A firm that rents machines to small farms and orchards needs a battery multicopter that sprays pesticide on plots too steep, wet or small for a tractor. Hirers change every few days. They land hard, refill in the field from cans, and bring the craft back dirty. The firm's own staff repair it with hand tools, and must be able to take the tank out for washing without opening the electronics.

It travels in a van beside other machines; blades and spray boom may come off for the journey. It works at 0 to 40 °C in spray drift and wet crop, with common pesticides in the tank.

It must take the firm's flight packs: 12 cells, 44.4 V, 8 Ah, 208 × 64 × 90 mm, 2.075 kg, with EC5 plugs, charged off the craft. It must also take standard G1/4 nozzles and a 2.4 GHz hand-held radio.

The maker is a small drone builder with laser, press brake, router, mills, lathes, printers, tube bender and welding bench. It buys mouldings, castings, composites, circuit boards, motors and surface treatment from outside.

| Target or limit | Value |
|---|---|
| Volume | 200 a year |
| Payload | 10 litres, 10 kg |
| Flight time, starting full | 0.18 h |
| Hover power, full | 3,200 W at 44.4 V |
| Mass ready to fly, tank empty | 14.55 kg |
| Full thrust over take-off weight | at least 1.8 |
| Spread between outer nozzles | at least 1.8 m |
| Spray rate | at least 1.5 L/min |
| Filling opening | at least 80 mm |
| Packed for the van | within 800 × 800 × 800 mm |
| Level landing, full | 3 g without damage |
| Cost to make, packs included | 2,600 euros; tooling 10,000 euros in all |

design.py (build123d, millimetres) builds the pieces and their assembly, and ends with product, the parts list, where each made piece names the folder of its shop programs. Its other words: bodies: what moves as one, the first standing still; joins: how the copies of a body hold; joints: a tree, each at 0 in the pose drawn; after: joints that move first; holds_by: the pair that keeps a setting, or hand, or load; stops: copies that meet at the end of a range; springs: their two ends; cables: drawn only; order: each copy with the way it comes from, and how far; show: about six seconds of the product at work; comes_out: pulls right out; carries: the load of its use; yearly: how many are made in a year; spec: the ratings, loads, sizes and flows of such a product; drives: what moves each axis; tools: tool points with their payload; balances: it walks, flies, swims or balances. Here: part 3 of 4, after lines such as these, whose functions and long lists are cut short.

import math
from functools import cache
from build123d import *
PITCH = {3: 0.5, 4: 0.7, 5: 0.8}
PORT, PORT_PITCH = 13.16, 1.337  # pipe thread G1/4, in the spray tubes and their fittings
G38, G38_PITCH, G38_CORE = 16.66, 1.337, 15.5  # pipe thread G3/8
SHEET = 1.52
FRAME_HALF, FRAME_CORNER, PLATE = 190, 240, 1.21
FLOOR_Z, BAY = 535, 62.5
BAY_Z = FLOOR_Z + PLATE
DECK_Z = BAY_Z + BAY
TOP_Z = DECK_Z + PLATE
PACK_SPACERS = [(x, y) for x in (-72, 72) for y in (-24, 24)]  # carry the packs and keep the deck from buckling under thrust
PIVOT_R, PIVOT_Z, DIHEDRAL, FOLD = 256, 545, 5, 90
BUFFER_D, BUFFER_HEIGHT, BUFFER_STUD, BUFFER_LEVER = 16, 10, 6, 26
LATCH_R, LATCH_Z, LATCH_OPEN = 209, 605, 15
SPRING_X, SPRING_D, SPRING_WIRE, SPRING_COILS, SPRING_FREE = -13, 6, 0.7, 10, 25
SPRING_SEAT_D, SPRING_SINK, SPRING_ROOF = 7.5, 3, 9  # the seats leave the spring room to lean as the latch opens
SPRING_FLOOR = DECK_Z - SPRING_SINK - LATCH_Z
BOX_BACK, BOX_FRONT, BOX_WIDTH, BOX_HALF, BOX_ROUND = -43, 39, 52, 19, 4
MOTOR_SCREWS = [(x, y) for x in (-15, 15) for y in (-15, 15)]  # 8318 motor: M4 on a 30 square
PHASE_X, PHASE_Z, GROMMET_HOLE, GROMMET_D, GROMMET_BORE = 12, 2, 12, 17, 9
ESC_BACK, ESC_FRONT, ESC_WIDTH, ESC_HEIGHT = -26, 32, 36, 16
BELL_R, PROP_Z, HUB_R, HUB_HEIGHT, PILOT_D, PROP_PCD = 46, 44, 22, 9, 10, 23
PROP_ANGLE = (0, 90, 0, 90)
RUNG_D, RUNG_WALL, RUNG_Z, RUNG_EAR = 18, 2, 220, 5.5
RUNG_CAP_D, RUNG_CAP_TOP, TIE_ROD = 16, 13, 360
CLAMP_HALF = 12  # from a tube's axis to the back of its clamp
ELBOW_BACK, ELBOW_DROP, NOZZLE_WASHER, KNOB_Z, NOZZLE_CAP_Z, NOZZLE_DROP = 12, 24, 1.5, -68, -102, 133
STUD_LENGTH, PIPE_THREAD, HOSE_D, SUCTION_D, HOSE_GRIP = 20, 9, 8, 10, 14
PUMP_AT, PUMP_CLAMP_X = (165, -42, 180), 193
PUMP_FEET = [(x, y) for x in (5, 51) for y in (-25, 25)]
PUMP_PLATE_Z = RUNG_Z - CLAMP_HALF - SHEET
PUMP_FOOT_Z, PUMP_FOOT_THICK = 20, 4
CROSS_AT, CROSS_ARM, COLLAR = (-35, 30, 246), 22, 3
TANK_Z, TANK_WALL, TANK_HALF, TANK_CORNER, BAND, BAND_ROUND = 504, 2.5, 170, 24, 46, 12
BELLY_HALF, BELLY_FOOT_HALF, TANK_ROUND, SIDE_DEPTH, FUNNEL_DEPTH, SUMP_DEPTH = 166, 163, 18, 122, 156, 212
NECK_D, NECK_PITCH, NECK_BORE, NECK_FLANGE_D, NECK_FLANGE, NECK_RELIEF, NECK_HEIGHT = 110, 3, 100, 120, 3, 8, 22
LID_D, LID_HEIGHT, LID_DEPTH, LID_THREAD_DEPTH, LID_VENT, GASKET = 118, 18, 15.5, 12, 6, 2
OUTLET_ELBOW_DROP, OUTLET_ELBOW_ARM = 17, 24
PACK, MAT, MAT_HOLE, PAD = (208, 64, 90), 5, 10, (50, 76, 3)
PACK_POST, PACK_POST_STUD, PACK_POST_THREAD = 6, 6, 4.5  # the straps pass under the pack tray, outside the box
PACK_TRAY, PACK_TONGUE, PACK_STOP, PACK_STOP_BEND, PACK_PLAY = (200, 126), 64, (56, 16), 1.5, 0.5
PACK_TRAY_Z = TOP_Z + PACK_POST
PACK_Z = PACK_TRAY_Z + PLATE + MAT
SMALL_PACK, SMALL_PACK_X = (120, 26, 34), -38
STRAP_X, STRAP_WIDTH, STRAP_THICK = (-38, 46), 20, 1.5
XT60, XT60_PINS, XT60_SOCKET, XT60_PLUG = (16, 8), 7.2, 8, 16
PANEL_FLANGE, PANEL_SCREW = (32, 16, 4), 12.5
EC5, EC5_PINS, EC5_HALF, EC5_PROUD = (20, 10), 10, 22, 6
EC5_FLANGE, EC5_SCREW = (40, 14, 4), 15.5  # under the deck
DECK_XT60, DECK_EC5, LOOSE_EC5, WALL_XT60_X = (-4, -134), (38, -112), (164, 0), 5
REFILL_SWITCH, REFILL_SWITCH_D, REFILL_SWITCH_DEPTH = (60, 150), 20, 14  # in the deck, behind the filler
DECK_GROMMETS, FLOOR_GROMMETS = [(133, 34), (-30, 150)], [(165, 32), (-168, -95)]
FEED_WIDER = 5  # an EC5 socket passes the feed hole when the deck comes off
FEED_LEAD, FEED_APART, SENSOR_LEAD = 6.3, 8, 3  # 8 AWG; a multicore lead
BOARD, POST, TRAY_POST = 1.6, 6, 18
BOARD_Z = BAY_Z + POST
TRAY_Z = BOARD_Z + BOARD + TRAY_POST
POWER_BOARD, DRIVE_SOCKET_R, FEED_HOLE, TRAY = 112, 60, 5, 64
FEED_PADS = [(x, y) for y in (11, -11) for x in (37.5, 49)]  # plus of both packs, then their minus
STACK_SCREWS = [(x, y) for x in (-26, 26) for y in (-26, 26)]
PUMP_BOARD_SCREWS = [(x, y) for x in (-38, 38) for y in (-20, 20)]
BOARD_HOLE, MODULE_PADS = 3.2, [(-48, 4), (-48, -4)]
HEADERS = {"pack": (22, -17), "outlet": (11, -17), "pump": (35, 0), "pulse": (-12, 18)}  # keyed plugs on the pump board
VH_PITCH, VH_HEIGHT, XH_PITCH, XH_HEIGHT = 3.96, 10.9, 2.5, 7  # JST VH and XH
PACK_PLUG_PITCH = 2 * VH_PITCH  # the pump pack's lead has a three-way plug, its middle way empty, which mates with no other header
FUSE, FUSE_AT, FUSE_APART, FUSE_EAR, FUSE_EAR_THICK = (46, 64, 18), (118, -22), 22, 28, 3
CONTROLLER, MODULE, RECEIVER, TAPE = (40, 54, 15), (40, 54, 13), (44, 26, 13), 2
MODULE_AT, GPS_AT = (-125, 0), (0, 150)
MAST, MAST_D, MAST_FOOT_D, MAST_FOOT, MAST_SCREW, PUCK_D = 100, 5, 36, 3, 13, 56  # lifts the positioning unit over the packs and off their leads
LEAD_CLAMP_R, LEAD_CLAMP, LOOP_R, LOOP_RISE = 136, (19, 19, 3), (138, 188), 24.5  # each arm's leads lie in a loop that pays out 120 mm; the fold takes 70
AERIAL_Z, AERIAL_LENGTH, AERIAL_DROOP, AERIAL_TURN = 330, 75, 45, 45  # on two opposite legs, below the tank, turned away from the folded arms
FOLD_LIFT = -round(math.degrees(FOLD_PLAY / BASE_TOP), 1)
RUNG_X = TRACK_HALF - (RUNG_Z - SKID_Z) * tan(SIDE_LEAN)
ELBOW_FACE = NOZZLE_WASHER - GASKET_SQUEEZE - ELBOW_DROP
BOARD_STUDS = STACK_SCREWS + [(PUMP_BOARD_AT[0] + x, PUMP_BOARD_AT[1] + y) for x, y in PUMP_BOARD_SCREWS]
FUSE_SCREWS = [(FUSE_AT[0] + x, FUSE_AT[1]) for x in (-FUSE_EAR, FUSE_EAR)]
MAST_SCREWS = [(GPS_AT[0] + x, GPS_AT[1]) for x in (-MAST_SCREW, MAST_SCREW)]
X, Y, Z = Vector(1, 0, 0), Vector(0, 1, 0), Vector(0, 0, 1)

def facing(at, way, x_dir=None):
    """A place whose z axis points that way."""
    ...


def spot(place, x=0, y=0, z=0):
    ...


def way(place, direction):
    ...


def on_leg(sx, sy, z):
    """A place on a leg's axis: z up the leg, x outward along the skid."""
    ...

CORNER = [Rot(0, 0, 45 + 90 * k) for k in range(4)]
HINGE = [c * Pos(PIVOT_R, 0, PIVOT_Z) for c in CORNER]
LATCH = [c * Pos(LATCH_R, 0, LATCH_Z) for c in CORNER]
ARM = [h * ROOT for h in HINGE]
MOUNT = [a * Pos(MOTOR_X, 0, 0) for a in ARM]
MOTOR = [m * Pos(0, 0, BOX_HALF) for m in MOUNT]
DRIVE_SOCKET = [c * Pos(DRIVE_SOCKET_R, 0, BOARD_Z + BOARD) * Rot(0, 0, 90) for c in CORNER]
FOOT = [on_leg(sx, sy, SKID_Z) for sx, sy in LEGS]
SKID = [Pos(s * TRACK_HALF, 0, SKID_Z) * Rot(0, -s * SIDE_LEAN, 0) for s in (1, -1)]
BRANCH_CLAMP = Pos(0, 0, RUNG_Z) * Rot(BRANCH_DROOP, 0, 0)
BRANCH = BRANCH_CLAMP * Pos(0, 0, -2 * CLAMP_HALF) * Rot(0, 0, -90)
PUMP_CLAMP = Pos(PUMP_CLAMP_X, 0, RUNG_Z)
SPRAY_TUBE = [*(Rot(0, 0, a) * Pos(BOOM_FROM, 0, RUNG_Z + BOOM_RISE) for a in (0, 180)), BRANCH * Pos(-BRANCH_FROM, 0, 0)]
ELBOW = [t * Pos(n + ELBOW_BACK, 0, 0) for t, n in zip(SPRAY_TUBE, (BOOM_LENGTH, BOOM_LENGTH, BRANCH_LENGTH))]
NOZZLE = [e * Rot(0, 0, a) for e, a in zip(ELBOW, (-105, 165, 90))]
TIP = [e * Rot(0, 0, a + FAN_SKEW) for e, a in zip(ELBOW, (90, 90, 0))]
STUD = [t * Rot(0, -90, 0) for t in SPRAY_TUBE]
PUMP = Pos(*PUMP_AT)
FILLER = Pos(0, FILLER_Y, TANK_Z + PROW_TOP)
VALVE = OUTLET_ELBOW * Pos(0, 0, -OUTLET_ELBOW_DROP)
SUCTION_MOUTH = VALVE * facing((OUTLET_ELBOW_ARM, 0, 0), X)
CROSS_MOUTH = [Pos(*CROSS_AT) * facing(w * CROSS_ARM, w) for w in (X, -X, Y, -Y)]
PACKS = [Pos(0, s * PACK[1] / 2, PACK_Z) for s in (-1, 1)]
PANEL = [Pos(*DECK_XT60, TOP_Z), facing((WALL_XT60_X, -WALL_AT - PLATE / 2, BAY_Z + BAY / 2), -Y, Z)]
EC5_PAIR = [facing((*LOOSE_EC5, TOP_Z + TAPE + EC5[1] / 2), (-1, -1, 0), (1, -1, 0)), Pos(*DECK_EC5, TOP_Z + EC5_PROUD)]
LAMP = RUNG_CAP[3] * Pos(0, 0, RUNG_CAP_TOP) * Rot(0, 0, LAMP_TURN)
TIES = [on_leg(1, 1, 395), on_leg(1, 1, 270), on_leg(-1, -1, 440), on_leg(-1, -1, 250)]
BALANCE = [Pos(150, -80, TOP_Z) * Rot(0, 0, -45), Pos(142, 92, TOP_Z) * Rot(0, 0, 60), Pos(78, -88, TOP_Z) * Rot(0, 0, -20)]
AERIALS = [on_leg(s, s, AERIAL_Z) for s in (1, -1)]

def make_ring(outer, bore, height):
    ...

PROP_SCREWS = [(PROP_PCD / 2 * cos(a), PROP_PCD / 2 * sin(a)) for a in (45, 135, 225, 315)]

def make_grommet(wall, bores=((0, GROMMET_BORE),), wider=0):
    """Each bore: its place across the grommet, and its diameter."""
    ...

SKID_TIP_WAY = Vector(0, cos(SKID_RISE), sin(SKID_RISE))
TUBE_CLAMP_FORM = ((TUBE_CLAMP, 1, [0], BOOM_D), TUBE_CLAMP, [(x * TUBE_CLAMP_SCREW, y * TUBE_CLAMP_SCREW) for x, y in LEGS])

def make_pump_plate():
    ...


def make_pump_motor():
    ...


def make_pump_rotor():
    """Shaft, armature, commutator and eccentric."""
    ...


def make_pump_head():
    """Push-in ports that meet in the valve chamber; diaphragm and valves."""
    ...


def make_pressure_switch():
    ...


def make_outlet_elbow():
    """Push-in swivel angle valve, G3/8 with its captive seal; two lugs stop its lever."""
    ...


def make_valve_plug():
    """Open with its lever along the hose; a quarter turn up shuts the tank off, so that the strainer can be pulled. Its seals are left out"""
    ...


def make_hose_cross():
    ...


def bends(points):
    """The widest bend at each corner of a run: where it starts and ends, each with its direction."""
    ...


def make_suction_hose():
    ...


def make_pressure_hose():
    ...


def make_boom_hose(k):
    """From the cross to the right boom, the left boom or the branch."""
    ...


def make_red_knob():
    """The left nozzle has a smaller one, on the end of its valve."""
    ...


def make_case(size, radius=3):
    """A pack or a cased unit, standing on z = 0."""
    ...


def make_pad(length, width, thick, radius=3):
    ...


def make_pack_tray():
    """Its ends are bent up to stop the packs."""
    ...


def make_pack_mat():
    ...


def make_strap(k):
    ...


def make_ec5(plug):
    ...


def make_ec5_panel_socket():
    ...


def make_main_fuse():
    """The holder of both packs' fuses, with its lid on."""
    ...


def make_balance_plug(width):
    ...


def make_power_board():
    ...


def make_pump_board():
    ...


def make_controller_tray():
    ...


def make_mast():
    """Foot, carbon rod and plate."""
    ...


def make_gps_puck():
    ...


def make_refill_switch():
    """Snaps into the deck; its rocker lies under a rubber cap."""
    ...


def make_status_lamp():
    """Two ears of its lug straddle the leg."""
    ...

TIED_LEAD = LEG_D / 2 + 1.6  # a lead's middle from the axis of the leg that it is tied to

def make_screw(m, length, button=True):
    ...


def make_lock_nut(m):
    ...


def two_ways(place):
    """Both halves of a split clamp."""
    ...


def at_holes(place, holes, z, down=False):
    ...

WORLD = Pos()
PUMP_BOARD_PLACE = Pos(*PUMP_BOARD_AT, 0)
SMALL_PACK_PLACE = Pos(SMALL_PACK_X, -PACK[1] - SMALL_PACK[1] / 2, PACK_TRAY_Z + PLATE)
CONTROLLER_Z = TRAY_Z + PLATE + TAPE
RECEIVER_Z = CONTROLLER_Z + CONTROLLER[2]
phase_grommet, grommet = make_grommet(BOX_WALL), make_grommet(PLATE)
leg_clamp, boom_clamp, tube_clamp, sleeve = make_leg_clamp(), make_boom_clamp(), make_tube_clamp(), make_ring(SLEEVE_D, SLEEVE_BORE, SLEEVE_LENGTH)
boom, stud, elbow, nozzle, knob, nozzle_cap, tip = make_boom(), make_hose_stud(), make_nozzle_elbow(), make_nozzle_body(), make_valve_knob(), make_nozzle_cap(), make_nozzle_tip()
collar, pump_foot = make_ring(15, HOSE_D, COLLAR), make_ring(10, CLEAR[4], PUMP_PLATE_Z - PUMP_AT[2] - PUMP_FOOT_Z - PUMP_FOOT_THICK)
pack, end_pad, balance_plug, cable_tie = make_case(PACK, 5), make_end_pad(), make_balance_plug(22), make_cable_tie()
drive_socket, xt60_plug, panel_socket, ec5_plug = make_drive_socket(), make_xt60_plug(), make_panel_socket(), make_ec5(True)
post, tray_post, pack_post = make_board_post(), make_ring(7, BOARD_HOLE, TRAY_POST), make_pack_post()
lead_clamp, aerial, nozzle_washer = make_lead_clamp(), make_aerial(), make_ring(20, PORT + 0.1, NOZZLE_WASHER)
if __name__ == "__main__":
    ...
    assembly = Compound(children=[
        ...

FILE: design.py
        *[q * tube_clamp for p in (BRANCH_CLAMP, BRANCH, PUMP_CLAMP) for q in two_ways(p)],  # Tube clamp
        *[p * make_screw(4, 55, False) for p in at_holes(BRANCH_CLAMP, TUBE_CLAMP_FORM[2], CLAMP_HALF)],  # Branch screw
        *[p * make_lock_nut(4) for p in at_holes(BRANCH_CLAMP, TUBE_CLAMP_FORM[2], -3 * CLAMP_HALF, True)],  # Branch nut
        Pos(0, 0, PUMP_PLATE_Z) * make_pump_plate(),  # Pump plate-1
        *[p * make_screw(4, 35) for p in at_holes(PUMP_CLAMP, TUBE_CLAMP_FORM[2], CLAMP_HALF)],  # Pump clamp screw
        *[p * make_lock_nut(4) for p in at_holes(PUMP_CLAMP, TUBE_CLAMP_FORM[2], -CLAMP_HALF - SHEET, True)],  # Pump clamp nut
        PUMP * make_pump_motor(),  # Pump motor-1
        PUMP * make_pump_rotor(),  # Pump rotor-1
        PUMP * make_pump_head(),  # Pump head-1
        PUMP * make_pressure_switch(),  # Pressure switch-1
        *[p * pump_foot for p in at_holes(PUMP, PUMP_FEET, PUMP_FOOT_Z + PUMP_FOOT_THICK)],  # Pump foot
        *[p * make_screw(4, 16) for p in at_holes(PUMP, PUMP_FEET, PUMP_PLATE_Z + SHEET - PUMP_AT[2])],  # Pump screw
        *[p * make_lock_nut(4) for p in at_holes(PUMP, PUMP_FEET, PUMP_FOOT_Z, True)],  # Pump nut
        VALVE * make_outlet_elbow(),  # Outlet elbow-1
        VALVE * make_valve_plug(),  # Valve plug-1
        SUCTION_MOUTH * make_ring(19, SUCTION_D, COLLAR),  # Elbow collar-1
        Pos(*CROSS_AT) * make_hose_cross(),  # Hose cross-1
        *[m * collar for m in CROSS_MOUTH],  # Cross collar
        *[s * stud for s in STUD],  # Hose stud
        make_suction_hose(),  # Suction hose-1
        make_pressure_hose(),  # Pressure hose-1
        make_boom_hose(0),  # Right hose-1
        make_boom_hose(1),  # Left hose-1
        make_boom_hose(2),  # Branch hose-1
        *[e * elbow for e in ELBOW],  # Nozzle elbow
        *[e * Pos(0, 0, -ELBOW_DROP) * nozzle_washer for e in ELBOW],  # Nozzle washer
        *[n * nozzle for n in NOZZLE],  # Nozzle body
        *[n * facing((18, 0, KNOB_Z), X) * knob for n in NOZZLE[::2]],  # Black valve knob
        NOZZLE[1] * facing((30, 0, KNOB_Z), X) * make_red_knob(),  # Red valve knob-1
        *[n * Pos(0, 0, NOZZLE_CAP_Z) * nozzle_cap for n in NOZZLE],  # Nozzle cap
        *[t * Pos(0, 0, NOZZLE_CAP_Z) * tip for t in TIP],  # Nozzle tip
        Pos(0, 0, BOARD_Z) * make_power_board(),  # Power board-1
        *[p * drive_socket for p in DRIVE_SOCKET],  # Drive socket
        *[p * Pos(0, 0, XT60_SOCKET) * xt60_plug for p in DRIVE_SOCKET],  # XT60 plug
        PANEL[0] * Pos(0, 0, PANEL_FLANGE[2]) * xt60_plug,  # XT60 plug
        *[p * panel_socket for p in PANEL],  # Panel socket
        *[q * make_screw(3, 5) for p in PANEL for q in at_holes(p, [(-PANEL_SCREW, 0), (PANEL_SCREW, 0)], -PLATE, True)],  # Panel screw
        PUMP_BOARD_PLACE * Pos(0, 0, BOARD_Z) * make_pump_board(),  # Pump board-1
        *[p * post for p in at_holes(WORLD, BOARD_STUDS, BAY_Z)],  # Board post
        *[p * tray_post for p in at_holes(WORLD, STACK_SCREWS, BOARD_Z + BOARD)],  # Tray post
        Pos(0, 0, TRAY_Z) * make_controller_tray(),  # Controller tray-1
        *[p * make_screw(3, 35) for p in at_holes(WORLD, STACK_SCREWS, FLOOR_Z, True)],  # Stack screw
        *[p * make_screw(3, 16) for p in at_holes(PUMP_BOARD_PLACE, PUMP_BOARD_SCREWS, FLOOR_Z, True)],  # Pump board screw
        *[p * make_lock_nut(3) for p in at_holes(WORLD, STACK_SCREWS, TRAY_Z + PLATE) + at_holes(PUMP_BOARD_PLACE, PUMP_BOARD_SCREWS, BOARD_Z + BOARD)],  # Board nut
        Pos(0, 0, TRAY_Z + PLATE) * make_pad(CONTROLLER[0] - 4, CONTROLLER[1] - 8, TAPE),  # Controller pad-1
        Pos(0, 0, CONTROLLER_Z) * make_case(CONTROLLER),  # Flight controller-1
        Pos(*MODULE_AT, BAY_Z) * make_case(MODULE),  # Power module-1
        Pos(0, 0, RECEIVER_Z) * make_case(RECEIVER),  # Receiver-1
        *[p * aerial for p in AERIALS],  # Aerial
        Pos(*GPS_AT, TOP_Z) * make_mast(),  # Mast-1
        *[p * make_screw(3, 10) for p in at_holes(WORLD, MAST_SCREWS, TOP_Z + MAST_FOOT)],  # Mast screw
        *[p * make_lock_nut(3) for p in at_holes(WORLD, MAST_SCREWS, DECK_Z, True)],  # Mast nut
        Pos(*GPS_AT, TOP_Z + MAST) * make_gps_puck(),  # Positioning unit-1
        Pos(*REFILL_SWITCH, TOP_Z) * make_refill_switch(),  # Refill switch-1
        LAMP * make_status_lamp(),  # Status lamp-1
        *[p * grommet for p in at_holes(WORLD, FLOOR_GROMMETS, BAY_Z, True)],  # Grommet
        Pos(*DECK_GROMMETS[1], DECK_Z) * make_grommet(PLATE, [(0, SENSOR_LEAD)]),  # Mast grommet-1
        Pos(*DECK_GROMMETS[0], DECK_Z) * make_grommet(PLATE, [(s * FEED_APART / 2, FEED_LEAD) for s in (1, -1)], FEED_WIDER),  # Feed grommet-1
        *[c * Pos(LEAD_CLAMP_R, 0, BAY_Z) * lead_clamp for c in CORNER],  # Lead clamp
        *[t * cable_tie for t in TIES],  # Cable tie
        *[p * pack_post for p in at_holes(WORLD, PACK_SPACERS, TOP_Z)],  # Pack post
        Pos(0, 0, PACK_TRAY_Z) * make_pack_tray(),  # Pack tray-1
        *[p * make_screw(4, 5) for p in at_holes(WORLD, PACK_SPACERS, PACK_TRAY_Z + PLATE)],  # Pack tray screw
        Pos(0, 0, PACK_Z - MAT) * make_pack_mat(),  # Pack mat-1
        *[p * pack for p in PACKS],  # Flight pack
        *[p * facing((PACK[0] / 2, 0, PAD[1] / 2 + 3), X, Y) * end_pad for p in PACKS],  # End pad
        SMALL_PACK_PLACE * make_pad(PACK_TONGUE - 4, SMALL_PACK[1] - 10, TAPE),  # Pump pack tape-1
        SMALL_PACK_PLACE * Pos(0, 0, TAPE) * make_case(SMALL_PACK, 5),  # Pump pack-1
        Pos(STRAP_X[0], 0, 0) * make_strap(0),  # Long strap-1
        Pos(STRAP_X[1], 0, 0) * make_strap(1),  # Short strap-1
        EC5_PAIR[0] * make_ec5(False),  # EC5 socket-1
        Pos(*LOOSE_EC5, TOP_Z) * Rot(0, 0, 45) * Pos(EC5_HALF / 2, 0, 0) * make_pad(EC5_HALF - 2, EC5[0] - 4, TAPE),  # EC5 tape-1
        EC5_PAIR[1] * make_ec5_panel_socket(),  # EC5 panel socket-1
        *[p * make_screw(3, 5) for p in at_holes(EC5_PAIR[1], [(-EC5_SCREW, 0), (EC5_SCREW, 0)], -EC5_PROUD)],  # EC5 screw
        Pos(*FUSE_AT, BAY_Z) * make_main_fuse(),  # Main fuse-1
        *[p * make_screw(3, 10) for p in at_holes(WORLD, FUSE_SCREWS, BAY_Z + FUSE_EAR_THICK)],  # Fuse screw
        *[p * make_lock_nut(3) for p in at_holes(WORLD, FUSE_SCREWS, FLOOR_Z, True)],  # Fuse nut
        *[p * ec5_plug for p in EC5_PAIR],  # EC5 plug
        *[p * balance_plug for p in BALANCE[:2]],  # Balance plug
        BALANCE[2] * make_balance_plug(13),  # Pump balance plug-1
    ])


def copies(name, first, last=None):
    """The copies 1 to first, or first to last."""
    return [f"{name}-{n}" for n in (range(first, last + 1) if last else range(1, first + 1))]


def share(name, k, each=1):
    """The copies that belong to arm, leg or nozzle k."""
    return copies(name, k * each + 1, (k + 1) * each)


def tinted(name, k, each=1):
    return share(f"{'Red' if k < 2 else 'Black'} {name}", k % 2, each)


def propeller(k):
    return share("Clockwise propeller" if k % 2 else "Anticlockwise propeller", k // 2)


def xyz(v):
    return [round(c, 3) for c in v]


def put(names, direction=Z, travel=40):
    return {"put": [names] if isinstance(names, str) else names, "from": [round(c, 6) for c in Vector(direction).normalized()], "travel": travel}


def in_place(names, how):
    return {"put": names, "in_place": how}


def made(folder, material, finish, **more):
    return {"folder": folder, "material": material, "finish": finish, **more}


def bought(name, finish, material, grams, **more):
    return {"bought": name, "finish": finish, "material": material, "grams": grams, **more}


def thread(male, d, pitch, start, end):
    return {"male": male, "d": d, "pitch": pitch, "from": list(start), "to": list(end)}


def screw(standard, finish="stainless steel"):
    return {"bought": standard, "finish": finish, "material": "stainless steel 304"}


def lead(d, finish, *corners):
    """A cable round corner points; a point is (x, y, z) on the frame, or (body, point)."""
    bodies = [c[0] if isinstance(c, tuple) and isinstance(c[0], str) else "frame" for c in corners]
    points = [Vector(c[1] if isinstance(c, tuple) and isinstance(c[0], str) else c) for c in corners]
    through = [(bodies[0], points[0], points[1] - points[0])]
    through += [(body, *end) for body, bend in zip(bodies[1:], bends(points)) for end in bend]
    through.append((bodies[-1], points[-1], points[-1] - points[-2]))
    through = [t for k, t in enumerate(through) if k in (0, len(through) - 1) or min((t[1] - through[j][1]).length for j in (k - 1, -1)) > d]
    return {"d": d, "finish": finish, "through": [[body, xyz(p), xyz(w.normalized())] for body, p, w in through]}


RED, BLACK, WHITE, GREY = "#d8262c rubber", "black rubber", "white rubber", "grey rubber"
POLES = ((1, RED), (-1, BLACK))

def arm_leads(k):
    """12 AWG pair and signal lead: from their plugs to the clamp, round the loop and through the fold; three phases to the motor."""
    arm, c, a, m = f"arm {k + 1}", CORNER[k], ARM[k], MOUNT[k]
    plug_top, leads = BOARD_Z + BOARD + XT60_SOCKET + XT60_PLUG, []
    low, middle, top = (BAY_Z + LEAD_CLAMP[2] + 2 + n * LOOP_RISE for n in range(3))

    def outward(y, end_z):
        inner, outer = LOOP_R
        loop = [spot(c, r, y, z) for r, z in ((100, top), (100, low), (outer, low), (outer, middle), (inner, middle), (inner, top), (outer - 8, top))]
        return [*loop, spot(a, -28, y, 0), (arm, spot(a, 30, y, 0)), (arm, spot(m, -90, y, 0)), (arm, spot(m, -48, y, -4)), (arm, spot(m, -34, y, end_z)), (arm, spot(m, ESC_BACK, y, end_z))]
    for s, colour in POLES:
        y = s * XT60_PINS / 2
        leads.append(lead(4, colour, spot(c, DRIVE_SOCKET_R, y, plug_top), spot(c, DRIVE_SOCKET_R, y, top), *outward(y, -6)))
    side = 1 if k in (0, 3) else -1
    start = Vector(side * CONTROLLER[0] / 2, 20 if k < 2 else -20, CONTROLLER_Z + 7)
    leads.append(lead(2.5, WHITE, start, start + X * side * 11, spot(c, 52, 0, top), *outward(0, -6)))
    for dx, dz, out in ((-1.8, -1, 41), (1.8, -1, 41), (0, 2.1, 38)):
        x, z = PHASE_X + dx, PHASE_Z + dz
        leads.append(lead(3.2, BLACK, *[(arm, spot(m, *p)) for p in ((x, -4, z), (x, out, z), (x, out - 1.5, BOX_HALF + 6))]))
    return leads


def pack_leads():
    """8 AWG. Each pack has its own pair, EC5 plug and fuse; the two meet on the power board. Plus is the pin on -x, in plug and socket alike."""
    end, top, leads = PACK[0] / 2, PACK_Z + PACK[2] - 7, []
    loose, upright = EC5_PAIR
    feed = lambda colour, *corners: lead(FEED_LEAD, colour, *corners)
    for s, colour in POLES:
        pin = s * EC5_PINS / 2
        leads += [
            feed(colour, (end, -26 + pin, top), (end + 26 + pin, -26 + pin, top), spot(loose, -pin, 0, EC5_HALF + 26), spot(loose, -pin, 0, EC5_HALF)),
            feed(colour, (end, 26 + pin, top), (end + 50 + pin, 26 + pin, top - 6), (end + 52 + pin, -20, 642), (end + 30 + pin, -92 - pin, 638), (90, -112, 652 + pin),
                 spot(upright, -pin, 0, EC5_HALF + 27 + pin), spot(upright, -pin, 0, EC5_HALF))]
    (gx, gy), apart, fuse_z = DECK_GROMMETS[0], FEED_APART / 2, BAY_Z + FUSE[2] / 2
    tail = lambda s: [spot(loose, s * EC5_PINS / 2, 0, -EC5_HALF), spot(loose, s * EC5_PINS / 2, 0, -EC5_HALF - 22 - 3 * s),
                      (gx + 44, gy + 26 + 5 * s, TOP_Z + 28 + 4 * s), (gx - s * apart, gy, TOP_Z + 30 + 4 * s)]
    under = lambda s, z: [spot(upright, s * EC5_PINS / 2, 0, -EC5_HALF), (DECK_EC5[0] + s * EC5_PINS / 2, DECK_EC5[1], z)]
    fuse = lambda side, y: (FUSE_AT[0] + side * FUSE_APART / 2, FUSE_AT[1] + y, fuse_z)
    pad = lambda n, z: [(90, FEED_PADS[n][1], z), (*FEED_PADS[n], z), (*FEED_PADS[n], BOARD_Z + BOARD)]
    half, turn = FUSE[1] / 2, FUSE[1] / 2 + 22
    leads += [feed(BLACK, *tail(-1), (gx + apart, gy, fuse_z), fuse(1, half)),
              feed(RED, fuse(1, -half), fuse(1, -turn), Vector(fuse(1, -turn)) + Z * 40, *pad(1, 575)),
              feed(BLACK, *tail(1), (gx - apart, gy, 566), (gx - apart, FEED_PADS[3][1], 566), *pad(3, 566)),
              feed(RED, *under(-1, 548), (90, -100, 556), fuse(-1, -turn - 4), fuse(-1, -half)),
              feed(RED, fuse(-1, half), fuse(-1, turn + 14), Vector(fuse(-1, turn + 14)) + Z * 42, *pad(0, 587)),
              feed(BLACK, *under(1, 560), (82, -82, 568), (92, -52, 582), *pad(2, 587))]
    for y, plug in zip((-44, 44), BALANCE):
        leads.append(lead(3, WHITE, (end, y, top), (end + 16, y, top), spot(plug, -8 - 22, 0, 3.5), spot(plug, -8, 0, 3.5)))
    return leads


def small_leads():
    """The pump's circuit in 18 AWG, the multicore leads of the flight electronics, and the coaxial leads of the aerials."""
    pack, outlet, pump, pulse = (spot(PUMP_BOARD_PLACE, *at, BOARD_Z + BOARD + (XH_HEIGHT if name == "pulse" else VH_HEIGHT)) for name, at in HEADERS.items())
    board, fc, radio, leads = BOARD_Z + BOARD, CONTROLLER_Z + 7, RECEIVER_Z + RECEIVER[2] / 2, []
    pack_end, motor_end = spot(SMALL_PACK_PLACE, SMALL_PACK[0] / 2, 0, 22), spot(PUMP, 57, 11, 4)
    down = lambda s, lane, *heights: [spot(on_leg(s, s, z), -TIED_LEAD, lane) for z in heights]
    (gx, gy), (lx, ly) = FLOOR_GROMMETS
    for s, colour in POLES:
        pin, pole, beside = s * XT60_PINS / 2, X * (s * VH_PITCH / 2), Vector(s, -s, 0)
        inlet = pack + X * (s * PACK_PLUG_PITCH / 2)
        to_pump = [pump + Z * 22, (56, -58, 562), (95, -44, 562), (gx, -36, 562), (gx, gy, 562), (gx, gy, 514), (gx + 18, gy + 38, 496), (gx + 22, gy + 88, 514)]
        leads += [lead(2.5, colour, pack_end + Y * pin, pack_end + Vector(18 + pin, pin, 0), (22 + pin, -116 - pin, 636), spot(PANEL[0], pin, 0, 36), spot(PANEL[0], pin, 0, PANEL_FLANGE[2] + XT60_PLUG)),
                  lead(2.5, colour, spot(PANEL[0], pin, 0, -12), spot(PANEL[0], pin, 0, -34), (22 + pin, -150, 562), (20 + pin, -130, 582 - pin), inlet + Z * 22, inlet),
                  lead(2.5, colour, spot(PANEL[1], pin, 0, -12), spot(PANEL[1], pin, 0, -26), (-30 + pin, -152, 580), outlet + pole + Z * 24, outlet + pole),
                  lead(2, colour, pump - Y * (s * VH_PITCH / 2), *[Vector(p) + beside for p in to_pump], *down(1, -1.1 - 1.1 * s, 470, 420, 240),
                       (RUNG_X - 14 + s, 110, RUNG_Z - 5), (RUNG_X - 17 + s, 20, RUNG_Z - 22 + s), motor_end + X * 30 + Z * s * 2, motor_end + Z * s * 2)]
    leads += [
        lead(2, WHITE, pack_end + Vector(0, 8, 10), pack_end + Vector(24, 4, 10), spot(BALANCE[2], -8 - 14, 0, 3.5), spot(BALANCE[2], -8, 0, 3.5)),
        lead(SENSOR_LEAD, BLACK, (-CONTROLLER[0] / 2, -11, fc), (-125, -11, fc), (-130, -85, fc), (lx, ly, 570), (lx, ly, 512), (lx - 32, ly - 22, 504), *down(-1, -1.2, 475, 430, 238),
             spot(LAMP, 24, 0, -22), spot(LAMP, 44, 0, -14), spot(LAMP, 44, 0, 0)),
        lead(SENSOR_LEAD, GREY, (0, -CONTROLLER[1] / 2, fc), (0, -62, fc), (pulse.X, pulse.Y, fc), pulse),
        *[lead(1.5, colour, (x, CONTROLLER[1] / 2, fc), (x, 36, fc), (x, 36, radio), (x, RECEIVER[1] / 2, radio)) for x, colour in ((6, BLACK), (8, RED), (10, WHITE))],
        lead(SENSOR_LEAD, GREY, (-CONTROLLER[0] / 2, 0, fc), (-66, 0, fc), (-84, 0, BAY_Z + 7), (MODULE_AT[0] + MODULE[0] / 2, 0, BAY_Z + 7)),
        lead(SENSOR_LEAD, BLACK, (-8, CONTROLLER[1] / 2, fc), (-8, 80, fc), (*DECK_GROMMETS[1], fc - 6), (*DECK_GROMMETS[1], TOP_Z + 40),
             (GPS_AT[0] - 23, GPS_AT[1], TOP_Z + 70), (GPS_AT[0] - 23, GPS_AT[1], TOP_Z + MAST)),
        lead(SENSOR_LEAD, GREY, (16, CONTROLLER[1] / 2, fc), (16, 70, fc), (*REFILL_SWITCH, 554), (*REFILL_SWITCH, TOP_Z - REFILL_SWITCH_DEPTH)),
        lead(1.8, BLACK, (RECEIVER[0] / 2, 0, radio), (60, 0, radio), (80, 0, 595), (gx - 2, 0, 592), (gx - 2, gy + 2.5, 580), (gx - 2, gy + 2.5, 518), (gx + 14, gy + 42, 503),
             (gx + 18, gy + 90, 516), *down(1, 2.2, 470, 420, AERIAL_Z)),
        lead(1.8, BLACK, (-RECEIVER[0] / 2, 0, radio), (lx, 0, radio), (lx, ly + 3, 580), (lx, ly + 3, 508), (lx - 32, ly - 18, 501), *down(-1, 1.6, 475, 430, AERIAL_Z))]
    for (px, py), (_, colour) in zip(MODULE_PADS, POLES):
        leads.append(lead(2, colour, (px, py, board), (px, py, board + 14), (-80, py * 2, board + 10), (-92, py * 2, BAY_Z + 7), (MODULE_AT[0] + MODULE[0] / 2, py * 2, BAY_Z + 7)))
    return leads


def arm_steps(k):
    up, out, side = (way(ARM[k], w) for w in (Z, X, Y))
    motor = share("Motor base", k) + share("Motor stator", k) + share("Motor bell", k) + share("Motor bearing outer ring", k, 2) + share("Motor bearing inner ring", k, 2)
    return {"group": f"arm {k + 1}", "steps": [
        {"put": tinted("mount", k)}, put(share("Tube dowel", k), -up, 15), put(share("Phase grommet", k), side, 15),
        put(share("Arm tube", k), up), put(tinted("mount cap", k, 2), up), put(share("Cap screw", k, 4), up, 30),
        put(motor, up), put(share("Motor screw", k, 4), -up, 50),
        {"group": f"lid {k + 1}", "steps": [{"put": tinted("mount lid", k)}, put(share("Speed controller", k), up)]},
        put(f"@lid {k + 1}", -up), put(share("Lid screw", k, 4), -up, 20),
        put(tinted("socket", k), -out, 90), put(share("Tube screw", k), -up, 40), put(share("Pinch screw", k, 2), -side, 50),
        put(share("Fold buffer", k), -up, 30), put(share("Way liner", 4 + k), -out, 15)]}


def fold_steps(k):
    up, out, side = (way(ARM[k], w) for w in (Z, X, Y))
    return [put(share("Way liner", k), out, 15), put(share("Fold bush", 2 * k), side, 15), put(share("Fold bush", 2 * k + 1), -side, 15),
            put(f"@arm {k + 1}", out), put(share("Fold pin", k), -side, 60), put(share("Fold clip", k), -Z, 15)]


def leg_steps(k):
    up, out = way(FOOT[k], Z), way(FOOT[k], X)
    return [put(share("Foot", k), -up), put(share("Foot bolt", k), -out), put(share("Foot nut", k), out, 20)]


def skid_steps(k):
    return [put(share("Skid", k), -way(SKID[k], Z), 30), *[put(share(name, k, 2), -way(SKID[k], Z)) for name in ("Skid sleeve", "Skid screw")],
            put(share("Tube plug", 2 * k), -Y, 25), put(share("Tube plug", 2 * k + 1), way(SKID[k], SKID_TIP_WAY), 25)]


def nozzle_parts(k):
    return share("Nozzle body", k) + [("Black valve knob-1", "Red valve knob-1", "Black valve knob-2")[k]] + share("Nozzle cap", k) + share("Nozzle tip", k)


def spray_steps(k):
    out = way(SPRAY_TUBE[k], X)
    return {"group": f"spray tube {k + 1}", "steps": [{"put": [("Boom-1", "Boom-2", "Branch-1")[k]]}, put(share("Hose stud", k), -out, 20),
                                                      put(share("Nozzle elbow", k), out, 20),
                                                      *[put(names, -way(SPRAY_TUBE[k], Z), 20) for names in (share("Nozzle washer", k), nozzle_parts(k))]]}


ARMS = range(4)
ALLOY, HARD_ALLOY = "aluminium 6061-T6", "aluminium 7075-T6"
RED_ANODISED, BLACK_ANODISED, SILVER = "#d3202a anodised", "#1b1b20 anodised", "aluminium"
MOTOR_UNIT = "brushless outrunner motor 8318, 100 rpm/V, 44.4 V, 56 A 2800 W peak, with coated windings and sealed bearings"
PUMP_UNIT = "diaphragm pump with DC motor 12 V 36 W and pressure switch, 3 L/min, 0.62 MPa"
NOZZLE_UNIT = "spray nozzle G1/4 with anti-drip valve, bayonet cap and flat fan tip 110-015"
ELBOW_UNIT, CROSS_UNIT = "push-in angle plug valve 10 mm x G3/8 with seal", "push-in cross 8 mm"
CAP_UNIT = "tank cap for a 100 mm filler, with gasket and two-way vent valve, relief at 50 mbar"
MOTOR_RATED, MOTOR_PEAK, MOTOR_SPEED = 3.8, 5.3, 3800 * 6  # 0.095 N m an ampere at 40 A and 56 A; 3800 rpm
BRANCH_UP = way(BRANCH_CLAMP, Z)
PUMP_PARTS = ["Pump motor-1", "Pump rotor-1", "Pump head-1", "Pressure switch-1", *copies("Pump foot", 4)]
HOSES = {"Suction": SUCTION_D, "Pressure": HOSE_D, "Right": HOSE_D, "Left": HOSE_D, "Branch": HOSE_D}

product = {
    "name": "Four-rotor crop sprayer, 10 litres",
    "yearly": 200,
    "pieces": {
        "Floor": made("floor", HARD_ALLOY, BLACK_ANODISED),
        "Deck": made("deck", HARD_ALLOY, BLACK_ANODISED),
        "Side wall": made("side_wall", HARD_ALLOY, BLACK_ANODISED),
        "Rear wall": made("rear_wall", HARD_ALLOY, BLACK_ANODISED),
        "Controller tray": made("controller_tray", HARD_ALLOY, BLACK_ANODISED),
        "Spacer": made("spacer", ALLOY, BLACK_ANODISED),
        "Fold base": made("fold_base", HARD_ALLOY, BLACK_ANODISED),
        "Fold pin": made("fold_pin", "stainless steel 420", "stainless steel"),
        "Latch spring": made("latch_spring", "stainless steel 304", "stainless steel"),
        **{f"{colour} {name}": made(folder, material, finish) for colour, finish in (("Red", RED_ANODISED), ("Black", BLACK_ANODISED))
           for name, folder, material in (("latch", "latch", HARD_ALLOY), ("socket", "socket", HARD_ALLOY), ("mount", "motor_mount", ALLOY),
                                          ("mount cap", "mount_cap", ALLOY), ("mount lid", "mount_lid", "aluminium 5052-H32"))},
        "Propeller plate": made("prop_plate", ALLOY, BLACK_ANODISED),
        "Leg hoop": made("leg_hoop", ALLOY, SILVER),
        "Skid": made("skid", "aluminium 6061-T4", SILVER),
        "Foot": made("foot", ALLOY, SILVER),
        "Rung": made("rung", ALLOY, SILVER),
        "Rung cap": made("rung_cap", ALLOY, SILVER),
        "Cross tube": made("cross_tube", ALLOY, SILVER),
        "Leg clamp": made("leg_clamp", ALLOY, BLACK_ANODISED),
        "Boom clamp": made("boom_clamp", ALLOY, BLACK_ANODISED),
        "Tube clamp": made("tube_clamp", ALLOY, BLACK_ANODISED),
        "Boom": made("boom", ALLOY, SILVER),
        "Branch": made("branch", ALLOY, SILVER),
        "Pump plate": made("pump_plate", "aluminium 5052-H32", BLACK_ANODISED),
        "Tank": made("tank", "HDPE", "#e9e4ee plastic"),
        "Tank outlet": made("tank_outlet", "HDPE", "black plastic"),
        "Hanger": made("hanger", ALLOY, BLACK_ANODISED),
        "Tank bush": made("tank_bush", ALLOY, BLACK_ANODISED),
        "Pack tray": made("pack_tray", "aluminium 5052-H32", BLACK_ANODISED),
        "Power board": made("power_board", "FR4", "green plastic"),
        "Pump board": made("pump_board", "FR4", "green plastic"),
        "Pack mat": made("pack_mat", "foam", "black rubber"),
        "End pad": made("end_pad", "foam", "black rubber"),
        "Arm tube": bought("roll-wrapped carbon tube 30 x 26", "#34323a plastic", "carbon fibre", 98),
        "Fold bush": bought("flanged plain bush ISO 3547 6 x 8 x 8", "grey plastic", "acetal (POM)", 0.3),
        "Fold buffer": bought("polyurethane buffer 16 x 10, 90 Shore A, stud M4 x 6", "black rubber", "TPU", 4, threads=[thread(True, 4, PITCH[4], (0, 0, 0), (0, 0, -BUFFER_STUD))]),
        "Way liner": bought("cable guide bush 25 x 21 x 8", "black plastic", "PA6", 1.2),
        "Motor base": bought(MOTOR_UNIT, BLACK_ANODISED, ALLOY, 95, threads=[thread(False, 4, PITCH[4], (x, y, 0), (x, y, 8)) for x, y in MOTOR_SCREWS]),
        "Motor stator": bought(MOTOR_UNIT, "copper", "copper", 300),
        "Motor bell": bought(MOTOR_UNIT, BLACK_ANODISED, "mild steel S235", 205, threads=[thread(False, 3, PITCH[3], (x, y, PROP_Z), (x, y, PROP_Z - 9)) for x, y in PROP_SCREWS]),
        "Motor bearing outer ring": bought(MOTOR_UNIT, "steel", "bearing steel 100Cr6", 6),
        "Motor bearing inner ring": bought(MOTOR_UNIT, "steel", "bearing steel 100Cr6", 4),
        "Anticlockwise propeller": bought("carbon propeller 30 x 8 inch, anticlockwise", "#2c3038 plastic", "carbon fibre", 97),
        "Clockwise propeller": bought("carbon propeller 30 x 8 inch, clockwise", "#2c3038 plastic", "carbon fibre", 97),
        "Speed controller": bought("brushless speed controller 60 A, 12S, potted", "black plastic", ALLOY, 75),
        "Pump motor": bought(PUMP_UNIT, "#1c1e2c paint", "steel DC01", 150),
        "Pump rotor": bought(PUMP_UNIT, "copper", "steel C45", 80),
        "Pump head": bought(PUMP_UNIT, "#e6dfe6 plastic", "PA6", 95),
        "Pressure switch": bought(PUMP_UNIT, "black plastic", "PA6", 25),
        "Pump foot": bought(PUMP_UNIT, "black rubber", "rubber EPDM", 1),
        "Nozzle elbow": bought("street elbow G1/4", "black plastic", "PA6-GF30", 9, threads=[
            thread(True, PORT, PORT_PITCH, (-ELBOW_BACK, 0, 0), (-ELBOW_BACK - PIPE_THREAD, 0, 0)),
            thread(False, PORT, PORT_PITCH, (0, 0, ELBOW_FACE), (0, 0, PIPE_THREAD + 2 - ELBOW_DROP))]),
        "Nozzle washer": bought("sealing washer G1/4, 20 x 13.2 x 1.5", "#c8c4c8 rubber", "rubber FKM", 0.5),
        "Nozzle body": bought(NOZZLE_UNIT, "black plastic", "PP-GF30", 28, threads=[thread(True, PORT, PORT_PITCH, (0, 0, -ELBOW_DROP), (0, 0, PIPE_THREAD - ELBOW_DROP))]),
        "Black valve knob": bought(NOZZLE_UNIT, "black plastic", "PP-GF30", 9),
        "Red valve knob": bought(NOZZLE_UNIT, "#e0483c plastic", "PP-GF30", 5),
        "Nozzle cap": bought(NOZZLE_UNIT, "#12776c plastic", "acetal (POM)", 8),
        "Nozzle tip": bought(NOZZLE_UNIT, "#12776c plastic", "acetal (POM)", 2),
        "Hose stud": bought("push-in stud 8 mm x G1/4", "stainless steel", "stainless steel 316", 18, threads=[thread(True, PORT, PORT_PITCH, (0, 0, 0), (0, 0, -PIPE_THREAD))]),
        "Outlet elbow": bought(ELBOW_UNIT, "black plastic", "acetal (POM)", 16, threads=[thread(True, G38, G38_PITCH, (0, 0, OUTLET_ELBOW_DROP), (0, 0, OUTLET_ELBOW_DROP + PIPE_THREAD))]),
        "Valve plug": bought(ELBOW_UNIT, "#2a2ab4 plastic", "acetal (POM)", 3),
        "Elbow collar": bought(ELBOW_UNIT, "#2a2ab4 plastic", "acetal (POM)", 1),
        "Hose cross": bought(CROSS_UNIT, "black plastic", "acetal (POM)", 16),
        "Cross collar": bought(CROSS_UNIT, "#2a2ab4 plastic", "acetal (POM)", 1),
        **{f"{name} hose": bought(f"polyurethane hose {d} x {d - 2.5}", "#eeeaf0 plastic", "TPU", d - 2, flexible=True, tube=d) for name, d in HOSES.items()},
        "Strainer": bought("in-line strainer, 50 mesh, stem and push-in socket 10 mm", "#eeeaf0 plastic", "PP", 7),
        "Filler neck": bought("spin-weld filler neck 100 mm", "#e9e4ee plastic", "HDPE", 32, threads=[thread(True, NECK_D, NECK_PITCH, (0, 0, NECK_HEIGHT), (0, 0, NECK_RELIEF))]),
        "Filler sieve": bought("basket sieve for a 100 mm filler, 30 mesh", "black plastic", "PP", 15),
        "Filler cap": bought(CAP_UNIT, "black plastic", "PP", 44, threads=[thread(False, NECK_D, NECK_PITCH, (0, 0, 0), (0, 0, LID_THREAD_DEPTH))]),
        "Cap gasket": bought(CAP_UNIT, "black rubber", "rubber FKM", 5),
        "Vent valve": bought(CAP_UNIT, "black rubber", "rubber FKM", 0.5),
        "Skid wrap": bought("grip tape 25 x 1.5, 0.5 m", "#45303f rubber", "rubber", 10),
        "Tip wrap": bought("grip tape 25 x 1.5, 0.6 m", "#45303f rubber", "rubber", 11),
        "Skid sleeve": bought("spacer sleeve 7 x 5.3 x 16", "stainless steel", "stainless steel 304", 2),
        "Tube plug": bought("ribbed plug for tube 18 x 1.2", "black plastic", "LDPE", 2),
        "Flight pack": bought("lithium polymer pack 12S 44.4 V 8 Ah 15C with 8 AWG leads and balance lead", "#eceaf0 plastic", "PVC", 2075),
        "Pump pack": bought("lithium polymer pack 3S 11.1 V 3 Ah with balance lead", "#22222c plastic", "PVC", 220),
        "Pump pack tape": bought("self-adhesive hook-and-loop tape 16 x 60", "black fabric", "fabric", 1),
        "EC5 tape": bought("self-adhesive hook-and-loop tape 16 x 20", "black fabric", "fabric", 0.3),
        "Pack post": bought("hexagon spacer M4 x 6, male and female", "stainless steel", "stainless steel 303", 2, threads=[
            thread(True, 4, PITCH[4], (0, 0, 0), (0, 0, -PACK_POST_STUD)), thread(False, 4, PITCH[4], (0, 0, PACK_POST), (0, 0, PACK_POST - PACK_POST_THREAD))]),
        "Long strap": bought("hook-and-loop strap 20 x 550", "black fabric", "fabric", 10, flexible=True),
        "Short strap": bought("hook-and-loop strap 20 x 500", "black fabric", "fabric", 9, flexible=True),
        "Drive socket": bought("XT60 board socket 60 A", "#e8c040 plastic", "PA6", 3),
        "XT60 plug": bought("XT60 plug 60 A", "#e8c040 plastic", "PA6", 4),
        "Panel socket": bought("XT60 panel socket 60 A", "#e8c040 plastic", "PA6", 6, threads=[thread(False, 3, PITCH[3], (x, 0, 0), (x, 0, PANEL_FLANGE[2])) for x in (-PANEL_SCREW, PANEL_SCREW)]),
        "EC5 socket": bought("EC5 anti-spark socket 120 A", "#2350d8 plastic", "PA6", 7),
        "EC5 panel socket": bought("EC5 anti-spark panel socket 120 A", "#2350d8 plastic", "PA6", 10, threads=[
            thread(False, 3, PITCH[3], (x, 0, -EC5_PROUD - PLATE), (x, 0, -EC5_PROUD - PLATE - EC5_FLANGE[2])) for x in (-EC5_SCREW, EC5_SCREW)]),
        "Main fuse": bought("two MIDI fuses 100 A 58 V in an insulated twin holder", "black plastic", "PA6", 75),
        "EC5 plug": bought("EC5 plug 120 A", "#2350d8 plastic", "PA6", 7),
        "Balance plug": bought("Micro-Fit 3.0 plug, 14 pins", "white plastic", "PA6", 2),
        "Pump balance plug": bought("JST-XH plug, 4 pins, in a grip", "white plastic", "PA6", 1),
        "Flight controller": bought("flight controller 5 V 2 W with gyros, accelerometers and barometer", "black plastic", "ABS", 50),
        "Controller pad": bought("double-sided foam pad 2 mm", "grey rubber", "foam", 1),
        "Power module": bought("power module, 12S to 5 V 3 A, with fuse and voltage sensing", "black plastic", "ABS", 35),
        "Receiver": bought("diversity radio receiver 2.4 GHz 5 V, 9 channels", "grey plastic", "ABS", 12),
        "Aerial": bought("dipole aerial 2.4 GHz with coaxial lead and tie", "black plastic", "PA6", 5, flexible=True),
        "Mast": bought("mast 100 mm for a satellite receiver, carbon rod with nylon ends", "black plastic", "PA6-GF30", 11),
        "Positioning unit": bought("satellite receiver and compass 5 V", "white plastic", "ASA", 35),
        "Status lamp": bought("status LED module 5 V 0.5 W with lug", "#9a98a0 plastic", "PC", 12),
        "Refill switch": bought("sealed round rocker switch, on-off, snap-in 20 mm", "#e0483c plastic", "PA6", 7),
        "Phase grommet": bought("grommet 9 x 12 x 2", "white rubber", "silicone", 1),
        "Grommet": bought("grommet 9 x 12 for sheet to 1.5", "black rubber", "rubber EPDM", 1),
        "Feed grommet": bought("split cable seal 22 for two cables of 6.3", "black rubber", "rubber EPDM", 3),
        "Mast grommet": bought("split cable seal 12 for a cable of 3", "black rubber", "rubber EPDM", 1),
        "Lead clamp": bought("self-adhesive tie mount 19 x 19 with cable tie", "black plastic", "PA6", 1.5),
        "Cable tie": bought("cable tie 4.8 x 120", "#c8ccd8 plastic", "PA6", 1, flexible=True),
        "Board post": bought("hexagon spacer M3 x 6, tapped through", "stainless steel", "stainless steel 303", 0.9, threads=[thread(False, 3, PITCH[3], (0, 0, 0), (0, 0, POST))]),
        "Tray post": bought("nylon spacer 7 x 3.2 x 18", "white plastic", "PA6", 0.6),
        "Latch pin": bought("hardened clevis pin 4 x 18 with groove, stainless", "stainless steel", "stainless steel 420", 2),
        **{name: screw(standard) for name, standard in {
            "Floor screw": "ISO7380 M4x8", "Fold clip": "DIN6799 5", "Latch clip": "DIN6799 3.2", "Tube screw": "ISO7380 M4x10", "Tube dowel": "ISO2338 3x6", "Lid screw": "ISO7380 M3x8",
            "Motor screw": "ISO4762 M4x10", "Leg clamp screw": "ISO7380 M4x35", "Foot bolt": "ISO7380 M4x30", "Foot nut": "ISO10511 M4", "Skid screw": "ISO7380 M5x25",
            "Tie rod": f"ROD M4x{TIE_ROD}", "Rod nut": "ISO10511 M4", "Hanger screw": "ISO4762 M5x55", "Pack tray screw": "ISO7380 M4x5", "Mast screw": "ISO7380 M3x10", "Mast nut": "ISO10511 M3",
            "Boom clamp screw": "ISO7380 M4x30", "Boom clamp nut": "ISO10511 M4", "Branch screw": "ISO4762 M4x55", "Branch nut": "ISO10511 M4",
            "Pump clamp screw": "ISO7380 M4x35", "Pump clamp nut": "ISO10511 M4", "Pump screw": "ISO7380 M4x16", "Pump nut": "ISO10511 M4",
            "Panel screw": "ISO7380 M3x5", "Fuse screw": "ISO7380 M3x10", "Fuse nut": "ISO10511 M3", "Stack screw": "ISO7380 M3x35", "Pump board screw": "ISO7380 M3x16", "Board nut": "ISO10511 M3"}.items()},
        **{name: screw(standard, "black") for name, standard in {
            "Deck screw": "ISO7380 M4x8", "EC5 screw": "ISO7380 M3x5", "Pinch screw": "ISO7380 M4x35", "Cap screw": "ISO7380 M3x12", "Propeller screw": "ISO7380 M3x20"}.items()},
    },
    "bodies": {
        "frame": ["Floor-1"],
        **{f"arm {k + 1}": tinted("socket", k) + tinted("mount", k) + tinted("mount cap", k, 2) + tinted("mount lid", k) + share("Way liner", 4 + k) + [
            copy for name, each in (("Arm tube", 1), ("Pinch screw", 2), ("Tube screw", 1), ("Fold buffer", 1), ("Cap screw", 4), ("Tube dowel", 1), ("Lid screw", 4), ("Speed controller", 1),
                                    ("Phase grommet", 1), ("Motor base", 1), ("Motor stator", 1), ("Motor bearing outer ring", 2), ("Motor screw", 4))
            for copy in share(name, k, each)] for k in ARMS},
        **{f"rotor {k + 1}": share("Motor bell", k) + share("Motor bearing inner ring", k, 2) + propeller(k) + share("Propeller plate", k) + share("Propeller screw", k, 4) for k in ARMS},
        **{f"latch {k + 1}": tinted("latch", k) for k in ARMS},
        "pump rotor": ["Pump rotor-1"],
        "filler cap": ["Filler cap-1", "Cap gasket-1", "Vent valve-1"],
        "valve plug": ["Valve plug-1"],
    },
    # Every screw in a tapped hole of metal takes medium thread locker, and every nut has a nylon insert. The locker is not listed as a join
    "joins": [
        *[[a, b, how] for k in ARMS for (a,), (b,), how in (
            (share("Fold bush", 2 * k), share("Fold base", k), "press"), (share("Fold bush", 2 * k + 1), share("Fold base", k), "press"),
            (share("Way liner", k), share("Fold base", k), "glue"), (share("Way liner", 4 + k), tinted("socket", k), "glue"),
            (share("Tube dowel", k), tinted("mount", k), "press"), (share("Arm tube", k), tinted("socket", k), "clamp"),
            (share("Lead clamp", k), ["Floor-1"], "glue"),  # self-adhesive
            (share("Speed controller", k), tinted("mount lid", k), "glue"),  # thermal adhesive
            (share("Drive socket", k), ["Power board-1"], "solder"), (share("Cable tie", k), share("Leg hoop", k // 2), "tie"),
            (share("Skid wrap", k), share("Skid", k // 2), "glue"))],  # the tape is self-adhesive
        *[[f"{a}-{n}", f"{b}-{n}", how] for n in (1, 2) for a, b, how in (("Tip wrap", "Skid", "glue"), ("End pad", "Flight pack", "glue"))],  # self-adhesive
        *[[f"Aerial-{n}", f"Leg hoop-{n}", "tie"] for n in (1, 2)],
        ["Cross tube-1", "Rung-1", "weld"], ["Cross tube-1", "Rung-2", "weld"],  # TIG
        ["Filler neck-1", "Tank-1", "weld"], ["Tank outlet-1", "Tank-1", "weld"],  # spin welds
        ["Filler sieve-1", "Filler neck-1", "rests"],
        ["Feed grommet-1", "Deck-1", "press"],  # squeezed in its hole, so that it grips the leads
        ["Refill switch-1", "Deck-1", "press"],  # held by its snaps
        *[[a, b, "press"] for a, b in (*zip(copies("XT60 plug", 5), copies("Drive socket", 4) + ["Panel socket-1"]),
                                       *zip(copies("EC5 plug", 2), ("EC5 socket-1", "EC5 panel socket-1")))],  # held by their sprung contacts, and pulled by hand
        *[[f"Tube plug-{k + 1}", f"Skid-{k // 2 + 1}", "press"] for k in range(4)],
        *[[f"{fitting}-{n}", tube, "glue"] for fitting in ("Hose stud", "Nozzle elbow")
          for n, tube in enumerate(("Boom-1", "Boom-2", "Branch-1"), 1)],  # thread sealant, which also keeps the nozzles pointing down
        ["Pack mat-1", "Pack tray-1", "glue"], ["Controller pad-1", "Controller tray-1", "glue"], ["Flight controller-1", "Controller pad-1", "glue"],  # self-adhesive
        ["Power module-1", "Floor-1", "glue"], ["Receiver-1", "Flight controller-1", "glue"], ["Positioning unit-1", "Mast-1", "glue"],  # double-sided tape
        *[["Short strap-1", pack, "tie"] for pack in copies("Flight pack", 2)], ["Long strap-1", "Flight pack-2", "tie"],
        *[[tape, to, "glue"] for tape, pair in (("Pump pack tape-1", ("Pack tray-1", "Pump pack-1")), ("EC5 tape-1", ("Deck-1", "EC5 socket-1")))
          for to in pair],  # the tape is stuck to both, and its hooks let go by hand
        ["Strainer-1", "Pump head-1", "press"], *[[f"{name} hose-1", end, "press"] for name, ends in (  # toothed push-in collets with O-rings
            ("Suction", ("Outlet elbow-1", "Strainer-1")), ("Pressure", ("Pump head-1", "Hose cross-1")), ("Right", ("Hose cross-1", "Hose stud-1")),
            ("Left", ("Hose cross-1", "Hose stud-2")), ("Branch", ("Hose cross-1", "Hose stud-3"))) for end in ends],
    ],
    "joints": [
        *[{"name": f"latch {k + 1}", "type": "hinge", "on": "frame", "moves": f"latch {k + 1}", "at": xyz(LATCH[k].position), "axis": list(way(LATCH[k], -Y)), "range": [0, LATCH_OPEN]} for k in ARMS],
        *[{"name": f"fold {k + 1}", "type": "hinge", "on": "frame", "moves": f"arm {k + 1}", "at": xyz(HINGE[k].position), "axis": list(way(HINGE[k], Y)), "range": [FOLD_LIFT, FOLD],
           "after": {f"latch {k + 1}": LATCH_OPEN, f"rotor {k + 1}": 90 - PROP_ANGLE[k]}, "holds_by": tinted("latch", k) + tinted("socket", k)} for k in ARMS],
        *[{"name": f"rotor {k + 1}", "type": "hinge", "on": f"arm {k + 1}", "moves": f"rotor {k + 1}", "at": xyz(MOTOR[k].position), "axis": list(way(MOTOR[k], Z))} for k in ARMS],
        {"name": "pump", "type": "hinge", "on": "frame", "moves": "pump rotor", "at": list(PUMP_AT), "axis": [1, 0, 0]},
        {"name": "filler cap", "type": "screw", "on": "frame", "moves": "filler cap", "at": xyz(FILLER.position), "axis": [0, 0, 1], "pitch": NECK_PITCH, "range": [0, 1800], "comes_out": True},
        {"name": "shut-off", "type": "hinge", "on": "frame", "moves": "valve plug", "at": xyz(VALVE.position), "axis": list(way(VALVE, -Y)), "range": [0, 90],
         "holds_by": ["Valve plug-1", "Outlet elbow-1"]},
    ],
    "stops": [*[{"joint": f"fold {k + 1}", "at": at, "between": meets + share("Fold base", k)} for k in ARMS for at, meets in ((FOLD_LIFT, tinted("socket", k)), (FOLD, share("Fold buffer", k)))],
              *[{"joint": "shut-off", "at": at, "between": ["Valve plug-1", "Outlet elbow-1"]} for at in (0, 90)],
              *[{"joint": f"latch {k + 1}", "at": at, "between": tinted("latch", k) + share("Fold base", k)} for k in ARMS for at in (0, LATCH_OPEN)]],
    "springs": [{"copy": f"Latch spring-{k + 1}", "from": ["frame", xyz(spot(LATCH[k], SPRING_X, 0, SPRING_FLOOR))], "to": [f"latch {k + 1}", xyz(spot(LATCH[k], SPRING_X, 0, SPRING_ROOF))]} for k in ARMS],
    "drives": [*[{"joint": f"rotor {k + 1}", "by": share("Motor stator", k) + share("Motor bell", k), "rated": MOTOR_RATED, "peak": MOTOR_PEAK, "speed": MOTOR_SPEED, "brake": False} for k in ARMS],
               {"joint": "pump", "by": ["Pump motor-1", "Pump rotor-1"], "rated": 0.08, "peak": 0.2, "speed": 3000 * 6, "brake": False}],
    "tools": [{"on": "Tank-1", "at": [0, 0, TANK_Z - SIDE_DEPTH * 0.7], "payload_kg": 10}],
    "balances": True,
    # 44.4 V: two 12S packs in parallel, plugged in at the same charge; together they give 80 A in a hover, 160 A rated, 224 A for seconds.
    #   Each pack (120 A) has its own 8 AWG pair, EC5 plug (120 A) and 100 A fuse to the power board, and carries half: 40, 80 and 112 A. One alone holds a hover.
    #   No pack carries a protection board: all three are charged off the craft through their balance plugs. The power module reads the flight packs, and the craft lands when they are low.
    #   Motors 1 to 4: power board, XT60, 12 AWG pair in the arm, 60 A speed controller, three phases; throttle by the white lead from the flight controller.
    # 5 V, 3 A: power module, fed from the power board; flight controller, and from it receiver, by three single wires, and positioning unit and status lamp, each by a multicore lead.
    #   Two coaxial leads run from the receiver down opposite legs to its aerials.
    # 11.1 V, 3 A: pump pack, XT60 in the deck, pump board with its 5 A fuse, a red and black pair down the front right leg to the pump and its pressure switch.
    #   The flight controller sets the pump by a pulse lead, and the board stops it when the pack is low; the XT60 in the rear wall is a 1 A outlet behind that fuse and a diode, so it can't charge the pack.
    # No brakes, encoders or stop button: the pilot disarms by radio, and pulls the two EC5 plugs.
    #   The refill switch has a multicore lead to the flight controller, which keeps the motors off on the ground while its circuit is open, and ignores it in the air.
    "cables": [*[cable for k in ARMS for cable in arm_leads(k)], *pack_leads(), *small_leads()],
    "order": [
        {"group": "ladder", "steps": [{"put": ["Cross tube-1"]}, put("Rung-1", X, 20), put("Rung-2", -X, 20)]},
        {"put": ["Leg hoop-1"]}, put("@ladder", -Y), put("Leg hoop-2", -Y), put(copies("Tie rod", 2), Y, TIE_ROD + 10),
        put(["Rung cap-1", "Rung cap-3"], Y), put(["Rung cap-2", "Rung cap-4"], -Y), put("Status lamp-1", -Y),
        put(["Rod nut-1", "Rod nut-3"], Y, 20), put(["Rod nut-2", "Rod nut-4"], -Y, 20),
        *[step for k in range(4) for step in leg_steps(k)], *skid_steps(0), *skid_steps(1),
        in_place(copies("Skid wrap", 4) + copies("Tip wrap", 2), "wound"),
